**Product**
A straight glass adaptor with a stopcock: a B19 cone at one end and a hose end at the other. It connects a flask or manifold to vacuum or inert gas, or shuts it off.

**Who needs it, and why**
Chemistry laboratories that isolate a vessel without taking the apparatus apart. Greased joints are normal there, and users strip and clean their own glassware.

**Must fit**
- A 19/26 socket to ISO 383: 18.8 mm at the wide end, taper 1:10, 26 mm long.
- Rubber hose of 8 mm bore, which must stay on under a 25 N pull.

**Targets**
- Clear passage when open: at least 3.5 mm.
- Shut, it holds full vacuum against atmosphere, from either end.
- Turned by thumb and finger with no more than 200 N mm. It stays where it is set, and open or shut can be told at a glance.
- It takes up its own wear, with no seals to replace.
- It comes apart for cleaning without tools.
- Length up to 170 mm; up to 95 mm front to back.
- Up to 45 mm across, whatever the valve's position, because adaptors stand side by side on a manifold.
- Mass up to 70 g, since it often hangs from light glassware.

**Environment**
- In use from -20 to 100 °C, with inert gas at slight overpressure and vapours of water, ethanol, acetone and hexane.
- Washed in the same solvents, and autoclaved at 121 °C when taken apart.

**Volume and cost**
- 600 a year.
- A middle-priced product: cost matters, but a leak costs us the customer.

**Our shop**
A small scientific-glass firm with saws, drills, lapping and grinding machines, annealing ovens, glass lathes and bench torches. Outside suppliers offer machined metal and plastics, rubber and plastic moulding, springs, wire forms, sheet-metal parts and standard fasteners.

# The design

## What the bench asks of it

Pressure is a mild load. At 1 bar, a tube of 10 mm outside and 1.5 mm wall sees 0.1 × 5 / 1.5 = 0.33 MPa. Borosilicate is usually worked at up to about 7 MPa in tension. The hard requirements are a shut valve that doesn't leak, a light turn, and arms that survive handling.

Everything the vapour touches should be borosilicate 3.3 or grease. One glass throughout also lets the pieces be fused, and they expand together.

## Choosing a valve that wears in, not out

| Question | Option | Result |
|---|---|---|
| Plug | PTFE taper in glass | Needs no grease. From 20 to 100 °C an 18 mm plug grows 18 × 0.00012 × 80 = 0.17 mm, so on a 1:10 taper it must rise 1.7 mm or jam. Rejected |
| | **Glass taper in glass** | Expands with its seat; needs grease. Chosen |
| Taper | 1:20 | A 6 N pull makes about 240 N on the faces and 260 N mm of torque, over the limit. Rejected |
| | **1:10** | About 120 N and 130 N mm. Chosen |
| Key body | Solid | About 17 g heavier, which takes the product to about 78 g. Rejected |
| | **Hollow, with a cross tube** | Product about 61 g. Chosen |
| Retainer | Nut on a threaded tail | The user sets the load, and 10 N already gives about 215 N mm. Rejected |
| | **Spring and clip** | The load is set by the parts and follows wear. Chosen |

The torque figures take the spring's pull divided by the taper's half angle (0.05), times a radius of 8.95 mm and a greased friction of about 0.12.

## Opening, shutting and the land between

The key is 17.9 mm in diameter at the passage. Its bore is 4 mm and the barrel's ports are 5 mm, so the bore may sit 0.5 mm high or low without being covered.

The holes part after asin(2/8.95) + asin(2.5/8.95) = 29°. At 90° the remaining 61° leaves 9.5 mm of greased ground face between bore and port. The key turns without end and opens every half turn. The handle lies parallel to the bore: along the arms is open, across them is shut.

The barrel is 41 mm long. After its rims are rounded, about 38 mm of seat is in contact. The key's ground face runs from 21 mm below the passage to 21.2 mm above it, past both rims, so wear cuts no ledge into it.

## Keeping the key down as it sinks

The spring sits in 13.5 mm between the barrel's lower rim and a clip in the key's tail. It is wound 5 mm longer than it sits; at 1.2 N/mm that gives 6 N. If wear lets the key sink 1 mm, 4.8 N remains.

The spring is conical because its two seats differ. The wide end, 20.7 mm outside, lies on the barrel's rim. The narrow end, 12.1 mm inside, is centred by the 11.4 mm tail.

The clip is a wire hairpin in a round groove, so the tail needs no drilled hole. Its throat is 7.5 mm and the groove's neck is 8.4 mm, so it snaps on and comes off by its eye. It turns with the key, and the spring slips on the rim or on the clip.

## Arms, cone and hose end

Both arms have a 7 mm bore and are about 12 mm outside at the barrel. The hose arm thins to 10 mm. The cone's arm grows to 13 mm and keeps that through the cone's neck, because a push across the hose end bends it hardest there. The cone is a separate piece, ground before it is fused on. Its seam lies 18.5 mm from the ground face, away from the flame.

The hose end has ribs of 8.4, 9.6 and 9.8 mm. The first leads an 8 mm hose on, and the other two stretch it about 1.2 times. The bore narrows to 4.2 mm here, because the smallest rib's root is only 7.1 mm across and a 7 mm bore would leave almost no wall.

## Making 600 a year

No glass mould is planned at this number. The glass is worked by hand on lathes, and only the faces that seal are ground.

| Piece | Material | Process | What it asks of the shape |
|---|---|---|---|
| Barrel | Borosilicate 3.3 | Tooled from heavy tube, arms fused on, annealed, ground, lapped | Blended seals, rounded rims, 0.3 mm a side for grinding |
| Cone | Borosilicate 3.3 | Tooled from tube, necked, annealed, ground | Seam away from the ground face |
| Key | Borosilicate 3.3 | Blown from tube, cross tube sealed in, annealed, ground, lapped | Even 1.6 mm wall, rounded hollow |
| Handle | Borosilicate 3.3 | Shaped from rod, annealed | Foot to match the key's neck |
| Spring | Stainless spring steel 301 | Wound, stress-relieved, tumbled | Close-wound narrow end |
| Clip | Stainless spring steel 301 | Bent in one plane, stress-relieved, tumbled | Inside radii of 1.5 wire diameters or more |

Tube, rod, grease and the joint clips for the cone are bought. A spring and wire-form supplier makes the spring and clip to our drawings.

## Putting it together

1. Fuse the cone to its arm and the handle to the key, parallel to the bore. Close the key's tail and anneal the seams.
2. Grind key and seat, leaving 0.02 mm a side on each. Lap them as a pair; the key sinks (0.02 + 0.02) / 0.05 = 0.8 mm and its bore meets the ports.
3. Wash, grease, and lower the key in through the barrel's wide end.
4. Slide the spring over the tail, wide end first. Hold it up and push the clip in from the side.
5. Test torque, alignment and leakage.
6. Pack it with a joint clip for the cone.

## Check against the brief

| Target | Verdict |
|---|---|
| 19/26 cone | Met: 18.8 mm, 1:10, 26 mm |
| Hose stays on at 25 N | To be tested; estimated to let go at about 35 N |
| Passage 3.5 mm | Met: 4 mm, and still 3.5 mm after the key has sunk 1 mm |
| Vacuum from either end | Wall stress is low; leakage to be tested |
| Torque 200 N mm | To be tested; estimated 170 at breakaway |
| Stays where set | To be tested; friction alone holds it |
| Open or shut at a glance | Met: the handle shows the bore |
| Takes up wear | Met for 1 mm of sinking, or 0.05 mm of wear a side in all; beyond that the passage falls below 3.5 mm. A bore that starts 0.5 mm low has only half of this, so its height must be gauged in step 5 |
| Apart without tools | Met by layout; clip pull, estimated at 10 N, to be tested |
| Length 170 mm | Met: 150.5 mm |
| Front to back 95 mm | Met: 80.9 mm |
| Across 45 mm | Met: 37.5 mm, the handle's swing |
| Mass 70 g | Met: about 61 g (26,400 mm³ of glass × 2.23 g/cm³, plus about 2 g of wire), which leaves 9 g for a joint clip |
| -20 to 100 °C, vapours | To be tested with the chosen grease |
| Washing, autoclave at 121 °C | To be tested, taken apart and free of grease |
| Middle price | Not costed; glassworking hours and bought parts are still to be added up |

Weak spots, which stay open:

- **Side loads.** 10 N across the hose end acts 107 mm from the cone's neck. A neck of 10 mm would see 1,070 / 74.6 = 14 MPa, twice the usual working stress; at 13 mm it sees 1,070 / 198 = 5.4 MPa. About 13 N still brings it to 7 MPa, not counting the rise at the neck's 1.5 mm fillet, so the user must steady the barrel when turning the key or pulling a hose. A neck that snaps cuts the hand. The hose's 25 N pull, taken sideways, would make 25 × 107 / 198 = 13.5 MPa, so before release the hose must get a support, or the neck must grow to over 16 mm and both arms thicken too, with a new step for the joint clip and the mass worked out again.
- **Torque margin.** A spring room 1 mm short adds 1.2 N and would bring breakaway to 170 × 7.2 / 6 = 204 N mm, over the limit, so the room is checked after lapping and a key that sits high is lapped further.
- **Overpressure.** The limit is estimated at 0.1 bar, still to be tested, as cone and hose can lift off. The step behind the cone takes a joint clip. It grips the flask's socket too, so one is packed loose with every adaptor. The user must fit it for work with gas, because a cone that blows loose drops glass and lets out solvent vapour. The buyer has yet to say how high the "slight overpressure" goes.
- **Grease.** Solvent vapour washes it out, so it needs renewing; how often must come out of the vapour tests.
- **Pairs.** A broken key or barrel means replacing both.

design.py (build123d, millimetres) builds the pieces and their assembly, and ends with product, the parts list, where each made piece names the folder of its shop programs. Its other words: bodies: what moves as one, the first standing still; joins: how the copies of a body hold; joints: a tree, each at 0 in the pose drawn; after: joints that move first; holds_by: the pair that keeps a setting, or hand, or load; flexible: thin and springy; stops: copies that meet at the end of a range; order: each copy with the way it comes from, and how far; show: about six seconds of the product at work; stands: false if it is held, hung or bolted down; comes_out: pulls right out; bends: pressed aside as the other moves; yearly: how many are made in a year; spec: the ratings, loads, sizes and flows of such a product.

FILE: design.py
"""Straight glass adaptor: 19/26 cone, taper stopcock and hose end."""
from math import cos, radians, sin, tan

from build123d import *


# Heights run from the axis of the passage, places on the arms from the axis of the key.
TAPER = 1 / 10  # on the diameter: key, seat and cone
SEAT_D = 17.9  # at the ports; key and seat are lapped together
FILM = 0.005  # of grease between key and seat
BORE = 4
STOCK, LAP_STOCK = 0.3, 0.02  # a side: on the tooled tapers, and on key and seat when ground
RUN_OUT = 1  # of the wheel past each end of a taper

# Barrel
BARREL_D, BARREL_L = 23.4, 41
TOP_BEAD_D, TOP_BEAD_R = 29.8, 2.3
LOW_BEAD_D, LOW_BEAD_R = 24.5, 1.5
RING_H, RING_R = 0.25, 0.8
MOUTH_R, LIP_R = 2, 0.6  # fire-polished rims: the wide mouth, and the other mouths
RIM = BARREL_L / 2

# Arms
ARM_D, ARM_BORE, ARM_END = 10, 7, 37
CONE_ARM_D = 13  # and the cone's neck, where a push across the hose end bends hardest
ROOT_D, ROOT_END, SEAL_R = 12, 29, 2  # both arms at their seals with the barrel
PORT_D = 5  # over the bore, which is sealed in by hand and sinks with wear
PORT_END, PORT_CONE = 11, 6  # the port opens into the arm's bore
HOSE_END = 68
HOSE_BORE = 4.2
RIB_DS, RIB_PITCH, RIB_DEPTH = (9.8, 9.6, 8.4), 5, 0.8  # for rubber hose of 8 bore: the small rib leads it on, the other two grip and seal
RIBS_AT = HOSE_END - len(RIB_DS) * RIB_PITCH

# Cone, from its seam with the arm
SHANK_D, SHANK_AT, SHANK_BORE = 17, 3, 13.6
CONE_D, CONE_L, CONE_AT = 18.8, 26, 18.5  # ISO 383 cone 19/26
CONE_BORE, TIP_L = 12, 1
CONE_END = CONE_AT + CONE_L + TIP_L

# Key
KEY_TOP = 21.2  # upper end of the ground taper
KEY_LOW = -21  # its lower end, clear through the seat, so that wear leaves no ledge
KEY_WALL, CROSS_TUBE_D = 1.6, 6.5
NECK_D, NECK_Z, SEAM_Z = 9.8, 28.4, 29.3
TAIL_D, TAIL_TOP, TAIL_END = 11.4, -22.5, -38.5
HOLLOW_END = -31
GROOVE_D, GROOVE_TOP = 8.4, -32.8  # the tail above it centres the spring

# Handle, parallel to the key's bore
HANDLE_Z, HANDLE_L = 36, 37.5
BAR_ROOT_D, BAR_TIP_D = 9.6, 7.6
BULB_D, BULB_R, BULB_SLOPE = 12.8, 10, 31

# Conical spring, left-hand, as it sits between rim and clip: centre-line radius and pitch of each half turn, from the barrel down
SPRING_WIRE, OPEN_PITCH, CLOSED_PITCH = 1.1, 4.1, 1.15
SEAT_TURN = [(9.8, 0)]
OPEN_TURNS = [(r, OPEN_PITCH) for r in (9.2, 8.5, 8, 7.5, 7)]
CLOSED_TURNS = 4 * [(6.6, CLOSED_PITCH)]
COILS = SEAT_TURN + OPEN_TURNS + CLOSED_TURNS
PRELOAD, SPRING_FORCE = 5, 6  # it is wound 5 mm longer than it sits, and presses with 6 N (1.2 N/mm)
SPRING_TURN = 250  # where the wire starts and ends
SPRING_TOP = -RIM - SPRING_WIRE / 2

# Hairpin clip, alike on both sides
CLIP_WIRE, CLIP_Z = 1.2, -34.6
EYE_R, BEND_R = 2.8, 2.4
BOW_R = (GROOVE_D + CLIP_WIRE) / 2
WAIST, THROAT = 54, 20  # degrees of bow before and after its crown; the throat is kept shallow, 0.4 a leg, to spare the wire
EYE_NECK = 19  # degrees by which the eye closes toward the waist
LEG_L, LEG_FLARE = 9.5, 6
EYE_FREE = 1  # degrees a side by which the eye is bent further than it sits: each bow grips the groove with 4 N

AXIS_Z = -TAIL_END
CONE_SIDE = Plane(origin=(0, 0, 0), x_dir=(0, 0, 1), z_dir=(0, -1, 0))
HOSE_SIDE = Plane(origin=(0, 0, 0), x_dir=(0, 0, 1), z_dir=(0, 1, 0))


def seat_r(z):
    return (SEAT_D + TAPER * z) / 2


def key_r(z):
    return seat_r(z) - FILM


def barrel_r(z):
    return (BARREL_D + TAPER * z) / 2


def cone_r(z):
    return (CONE_D - TAPER * (z - CONE_AT)) / 2


# Profiles of the glass: (r, z), or (r, z, R) for a rounded corner. stock: what is left for grinding.
def mouth(r, z, radius=LIP_R, way=1):
    """The end of a room, which runs out over a rounded rim."""
    return [(r, z, radius), (r + radius + 0.1, z), (r + radius + 0.1, z + way), (0, z + way)]


def barrel_outside():
    low, top = 2 * LOW_BEAD_R - RIM, RIM - 2 * TOP_BEAD_R
    return [(0, -RIM), (LOW_BEAD_D / 2, -RIM, LOW_BEAD_R), (LOW_BEAD_D / 2, low - 0.4, LOW_BEAD_R), (barrel_r(low), low + 0.3, 0.5),
            (barrel_r(top), top - 0.3, 0.5), (TOP_BEAD_D / 2, top + 0.6, TOP_BEAD_R), (TOP_BEAD_D / 2, RIM, TOP_BEAD_R), (0, RIM)]


def barrel_room(stock=0):
    return [*mouth(seat_r(-RIM) - stock, -RIM, LIP_R + stock, -1)[::-1], *mouth(seat_r(RIM) - stock, RIM, MOUTH_R)]


def arm_root(arm_d):
    start = SEAT_D / 2 + 0.5
    return [(0, start), (ROOT_D / 2, start), (arm_d / 2, ROOT_END, 20)]


def port():
    return [(0, 0), (PORT_D / 2, 0), (PORT_D / 2, PORT_END, 3), (ARM_BORE / 2, PORT_END + PORT_CONE, 3)]


def cone_arm_outside():
    return [*arm_root(CONE_ARM_D), (CONE_ARM_D / 2, ARM_END), (0, ARM_END)]


def cone_arm_room():
    return [*port(), (ARM_BORE / 2, ARM_END + 1), (0, ARM_END + 1)]


def hose_arm_outside():
    points = [*arm_root(ARM_D), (ARM_D / 2, RIBS_AT - 1.5, 2)]
    for i, d in enumerate(RIB_DS):
        z = RIBS_AT + i * RIB_PITCH
        points += [(d / 2 - RIB_DEPTH, z, 0.7), (d / 2, z + 1.4, 2), (d / 2, z + RIB_PITCH - 1.8, 2)]
    return [*points, (RIB_DS[-1] / 2 - 0.4, HOSE_END, LIP_R), (0, HOSE_END)]


def hose_arm_room():
    return [*port(), (ARM_BORE / 2, RIBS_AT - 4, 3), (HOSE_BORE / 2, RIBS_AT, 3), *mouth(HOSE_BORE / 2, HOSE_END)]


def cone_outside(stock=0):
    tip = CONE_AT + CONE_L
    return [(0, 0), (CONE_ARM_D / 2, 0), (CONE_ARM_D / 2, SHANK_AT - 1, 1.5), (SHANK_D / 2, SHANK_AT + 1, 4), (SHANK_D / 2, CONE_AT - 1.2, 1),
            (CONE_D / 2 + stock, CONE_AT + stock), (cone_r(tip) + stock, tip - stock), (cone_r(tip) - 0.8, CONE_END, LIP_R), (0, CONE_END)]


def cone_room():
    return [(0, -1), (ARM_BORE / 2, -1), (ARM_BORE / 2, SHANK_AT, 2), (SHANK_BORE / 2, SHANK_AT + 2.2, 3),
            (SHANK_BORE / 2, CONE_AT, 10), *mouth(CONE_BORE / 2, CONE_END)]


def key_outside(stock=0):
    flank = CLIP_Z - CLIP_WIRE / 2
    return [(0, TAIL_END), (TAIL_D / 2, TAIL_END, 1.3), (TAIL_D / 2, flank, 0.9), (GROOVE_D / 2, flank, 0.5), (GROOVE_D / 2, flank + 1.6, 0.6),
            (TAIL_D / 2, GROOVE_TOP, 1), (TAIL_D / 2, TAIL_TOP, 1.5), (key_r(KEY_LOW) + stock, KEY_LOW + stock),
            (key_r(KEY_TOP) + stock, KEY_TOP - stock), (NECK_D / 2, NECK_Z, 2), (NECK_D / 2, SEAM_Z), (0, SEAM_Z)]


def key_room():
    tail, low, top = TAIL_D / 2 - KEY_WALL, KEY_LOW + 1, KEY_TOP - 0.5
    return [(0, HOLLOW_END), (tail, HOLLOW_END, 3.5), (tail, TAIL_TOP + 0.8, 2), (key_r(low) - KEY_WALL, low, 2),
            (key_r(top) - KEY_WALL, top, 2), (NECK_D / 2 - KEY_WALL, NECK_Z - 1, 2), (0, NECK_Z - 1)]


def handle_outside():
    root, tip, end, slope = BAR_ROOT_D / 2, BAR_TIP_D / 2, HANDLE_L / 2, radians(BULB_SLOPE)
    apex = BULB_D / 2 + BULB_R * (1 / cos(slope) - 1)
    foot = (apex - root) / tan(slope)
    return [(0, -end), (tip, -end, tip - 0.2), (root, -foot, 1), (apex, 0, BULB_R), (root, foot, 1), (tip, end, tip - 0.2), (0, end)]


def turned(profile, plane=Plane.XY):
    """A profile revolved about the plane's normal."""
    with BuildPart() as solid:
        with BuildSketch(Plane.XZ):
            with BuildLine():
                FilletPolyline([p[:2] for p in profile], radius=[p[2] if p[2:] else 0 for p in profile], close=True)
            make_face()
        revolve(axis=Axis.Z)
    return plane * solid.part


def make_barrel():
    with BuildPart() as barrel:
        add(turned(barrel_outside()))
        add([turned(cone_arm_outside(), CONE_SIDE), turned(hose_arm_outside(), HOSE_SIDE)])
        fillet(barrel.edges().filter_by(GeomType.BSPLINE), SEAL_R)
        Torus(barrel_r(0) + RING_H - RING_R, RING_R)
        add(turned(barrel_room()), mode=Mode.SUBTRACT)
        add(turned(cone_arm_room(), CONE_SIDE), mode=Mode.SUBTRACT)
        add(turned(hose_arm_room(), HOSE_SIDE), mode=Mode.SUBTRACT)
    return barrel.part


def make_cone():
    with BuildPart() as cone:
        add(turned(cone_outside()))
        add(turned(cone_room()), mode=Mode.SUBTRACT)
    return cone.part


def make_key():
    with BuildPart() as key:
        add(turned(key_outside()))
        with BuildPart(mode=Mode.SUBTRACT):  # the sealed hollow round the cross tube, whose seals flow round in the flame
            add(turned(key_room()))
            Cylinder(CROSS_TUBE_D / 2, BARREL_D, rotation=(90, 0, 0), mode=Mode.SUBTRACT)
        Cylinder(BORE / 2, BARREL_D, rotation=(90, 0, 0), mode=Mode.SUBTRACT)
    return key.part


def make_handle():
    with BuildPart() as handle:
        add(turned(handle_outside(), HOSE_SIDE))
        with BuildSketch():  # the foot that is fused to the key's neck
            Circle(NECK_D / 2)
        extrude(amount=SEAM_Z - HANDLE_Z)
        fillet(handle.edges().filter_by(GeomType.BSPLINE), 1)
    return handle.part


def make_spring():
    points = [Vector(COILS[0][0], 0, 0)]
    for i, (r, pitch) in enumerate(COILS):
        centre = points[-1] - Vector(r, 0).rotate(Axis.Z, 180 * i)
        points += [centre + Vector(r, 0, -pitch * a / 360).rotate(Axis.Z, 180 * i + a) for a in range(15, 181, 15)]
    with BuildPart() as spring:
        with BuildLine():
            path = Spline(*points)
        with BuildSketch(Plane(path @ 0, z_dir=path % 0)):
            Circle(SPRING_WIRE / 2)
        sweep(is_frenet=True)
    return spring.part


def clip_path():
    """Tip, heading and steps of the wire: (length,) or (radius, degrees to the left)."""
    waist = (BOW_R + BEND_R) * cos(radians(WAIST)) - BEND_R * cos(radians(EYE_NECK))
    neck = (EYE_R * cos(radians(EYE_NECK)) - waist) / sin(radians(EYE_NECK))
    half = [(LEG_L,), (BEND_R, -THROAT - LEG_FLARE), (BOW_R, THROAT + WAIST), (BEND_R, -WAIST - EYE_NECK), (neck,), (EYE_R, 90 + EYE_NECK)]
    leg = Vector(1, 0).rotate(Axis.Z, LEG_FLARE)
    tip = Vector(0, BOW_R + BEND_R).rotate(Axis.Z, -THROAT) + Vector(0, -BEND_R).rotate(Axis.Z, LEG_FLARE) + leg * LEG_L
    return tip, -leg, half + half[::-1]


def make_clip():
    tip, heading, steps = clip_path()
    with BuildPart() as clip:
        with BuildLine():
            at, way = tip, heading
            for size, *angle in steps:
                line = JernArc(at, way, size, *angle) if angle else Line(at, at + way * size)
                at, way = line @ 1, line % 1
        with BuildSketch(Plane(tip, z_dir=heading)):
            Circle(CLIP_WIRE / 2)
        sweep()
    return clip.part


if __name__ == "__main__":
    assembly = Compound(children=[
        Location((0, 0, AXIS_Z)) * make_barrel(),  # Barrel-1
        Location((0, -ARM_END, AXIS_Z), (90, 0, 0)) * make_cone(),  # Cone-1
        Location((0, 0, AXIS_Z)) * make_key(),  # Key-1
        Location((0, 0, AXIS_Z + HANDLE_Z)) * make_handle(),  # Handle-1
        Location((0, 0, AXIS_Z + SPRING_TOP), (0, 0, SPRING_TURN)) * make_spring(),  # Spring-1
        Location((0, 0, AXIS_Z + CLIP_Z)) * make_clip(),  # Clip-1
    ])

GLASS, WIRE = "borosilicate glass 3.3", "stainless spring steel 301"
STRAW = "#8a7a68 stainless steel"
KEY_OUT, CLIP_OUT, SPRING_OUT = 62, 18, 20
HOSE_ON = HOSE_END - RIBS_AT

# Where the hands grip, and what resists them
ON_ARM = {"mate": "rubber hose of 8 bore", "grip": "Barrel-1", "at": [0, RIBS_AT - 10, AXIS_Z], "by": ["stretch of the hose over the ribs"]}
ON_SHANK = {"mate": "NS 19/26 socket", "grip": "Cone-1", "at": [0, -ARM_END - 12, AXIS_Z], "by": ["wedging of the taper", "grease"]}
ON_BAR = {"joint": "tap.turn", "grip": "Handle-1", "at": [0, -13, AXIS_Z + HANDLE_Z], "hold": "Barrel-1",
          "by": [["Key-1", "Barrel-1"], "Spring-1", "grease"]}
ON_BULB = {"joint": "tap.slide", "grip": "Handle-1", "at": [0, 0, AXIS_Z + HANDLE_Z], "hold": "Barrel-1",
           "by": [["Key-1", "Barrel-1"], "grease"], "after": {"clip": CLIP_OUT, "spring": SPRING_OUT}}
ON_EYE = {"joint": "clip", "grip": "Clip-1", "at": [-11, 0, AXIS_Z + CLIP_Z], "hold": "Barrel-1", "by": [["Clip-1", "Key-1"], ["Clip-1", "Spring-1"]]}
ON_COIL = {"joint": "spring", "grip": "Spring-1", "at": [0, 0, AXIS_Z + CLIP_Z + 2], "hold": "Barrel-1", "by": ["Spring-1"]}


def act(name, grip, curve, source="worked"):
    return {"act": name, **grip, "from": curve[0][0], "to": curve[-1][0], "curve": curve, "source": source}


product = {
    "name": "B19 cone adaptor with glass stopcock",
    "yearly": 600,
    "pieces": {
        "Barrel": {"folder": "barrel", "material": GLASS, "finish": "clear"},
        # Cone and key take the finish of their ground faces, though shank and tail stay clear
        "Cone": {"folder": "cone", "material": GLASS, "finish": "frosted glass"},
        "Key": {"folder": "key", "material": GLASS, "finish": "frosted glass"},
        "Handle": {"folder": "handle", "material": GLASS, "finish": "clear"},
        "Spring": {"folder": "spring", "material": WIRE, "finish": STRAW, "flexible": True},
        "Clip": {"folder": "clip", "material": WIRE, "finish": STRAW, "flexible": True},
    },
    "bodies": {"body": ["Barrel-1", "Cone-1"], "key": ["Key-1", "Handle-1"], "clip": ["Clip-1"], "spring": ["Spring-1"]},
    "joins": [["Cone-1", "Barrel-1", "weld"], ["Handle-1", "Key-1", "weld"]],
    "joints": [
        # The key turns all round with clip and spring in place, and the spring-loaded taper keeps its setting.
        # It lifts 7 mm against the spring, and right out, for greasing, once clip and spring are off.
        {"name": "tap", "type": "turn-slide", "on": "body", "moves": "key", "at": [0, 0, AXIS_Z], "axis": [0, 0, 1],
         "range": [0, KEY_OUT], "comes_out": True, "holds_by": ["Key-1", "Barrel-1"]},
        # The clip grips its groove and goes round with the key; the spring slips on the barrel's rim or on the clip.
        {"name": "clip", "type": "slide", "on": "key", "moves": "clip", "at": [0, 0, AXIS_Z + CLIP_Z], "axis": [-1, 0, 0],
         "range": [0, CLIP_OUT], "comes_out": True, "holds_by": ["Clip-1", "Key-1"]},
        {"name": "spring", "type": "slide", "on": "key", "moves": "spring", "at": [0, 0, AXIS_Z - RIM], "axis": [0, 0, -1],
         "range": [0, SPRING_OUT], "comes_out": True, "after": {"clip": CLIP_OUT}, "holds_by": ["Spring-1", "Clip-1"]},
    ],
    "stops": [{"joint": "tap.slide", "at": 0, "between": ["Key-1", "Barrel-1"]}],
    "bends": [["Clip-1", "Key-1"], ["Spring-1", "Clip-1"], ["Spring-1", "Barrel-1"]],
    "order": [
        {"put": ["Barrel-1"]},
        {"put": ["Cone-1"], "from": [0, -1, 0], "travel": 10},
        {"group": "key", "steps": [{"put": ["Key-1"]}, {"put": ["Handle-1"], "from": [0, 0, 1], "travel": 10}]},
        {"put": ["@key"], "from": [0, 0, 1], "travel": KEY_OUT},
        {"put": ["Spring-1"], "from": [0, 0, -1], "travel": SPRING_OUT},
        {"put": ["Clip-1"], "from": [-1, 0, 0], "travel": CLIP_OUT + 4},  # with the spring held up
    ],
    "show": [{"move": {"tap.turn": angle}, "seconds": 1.5} for angle in (90, 180, 90, 0)],
    "stands": False,  # it hangs by its cone in a socket
    "spec": {
        "mates": [["Cone-1", "NS 19/26 cone"]],
        "wetted": ["Cone-1", "Barrel-1", "Key-1"], "meets": ["water", "ethanol", "acetone", "hexane", "autoclave"],  # washed and autoclaved apart, without grease
        "range_c": [-20, 121], "bar": 1,  # full vacuum on either side; overpressure needs a clip on the cone
        "loads": [{"in": "Barrel-1", "bar": 1}, {"joint": "tap.turn", "newton_metres": 0.2},
                  {"on": "Barrel-1", "newtons": 35, "way": [0, 1, 0], "at": [0, RIBS_AT, AXIS_Z]}],
        "flows": [{"of": "gas", "bar": 1, "in": [0, HOSE_END - 2, AXIS_Z], "out": [0, 2 - ARM_END - CONE_END, AXIS_Z],
                   "open": {"tap.turn": 0}, "shut": {"tap.turn": 90}, "bore": 0.8 * BORE}],
        "acts": [
            act("hose on barb", ON_ARM, [[0, 0], [3, 3], [5, 2.5], [8, 14], [10, 12], [13, 25], [HOSE_ON, 24]], "context notes, handling 6"),
            act("ground joint", ON_SHANK, [[0, 0], [CONE_L - 1, 1], [CONE_L, 10]], "context notes, handling 7"),
            act("close the tap", ON_BAR, [[0, 0], [2, 170], [8, 125], [90, 125]]),
            act("open the tap", ON_BAR, [[90, 0], [88, 170], [82, 125], [0, 125]]),
            act("ground joint apart", ON_SHANK, [[CONE_L, 0], [CONE_L - 0.2, 15], [CONE_L - 2, 1], [0, 0]], "estimated"),
            act("hose off barb", ON_ARM, [[HOSE_ON, 0], [14, 35], [8, 19], [3, 4], [0, 0]], "estimated"),
            act("pull the clip", ON_EYE, [[0, 3], [0.5, 10], [1.5, 10], [2.5, 8], [5, 4], [12, 3], [CLIP_OUT, 0]]),
            act("take off the spring", ON_COIL, [[0, -SPRING_FORCE], [PRELOAD, 0], [SPRING_OUT, 0]]),
            act("lift the key out", ON_BULB, [[0, 0], [0.2, 8], [2, 0.2], [KEY_OUT, 0.2]], "estimated"),
            act("seat the greased key", ON_BULB, [[KEY_OUT, -0.2], [2, -0.2], [0, 5]], "estimated"),
            act("fit the spring", ON_COIL, [[SPRING_OUT, 0], [PRELOAD, 0], [0, SPRING_FORCE]]),
            act("push the clip in", ON_EYE, [[CLIP_OUT, 0], [12, 1], [4, 7], [2.5, 5], [1, -1], [0, 0]]),
        ],
    },
}
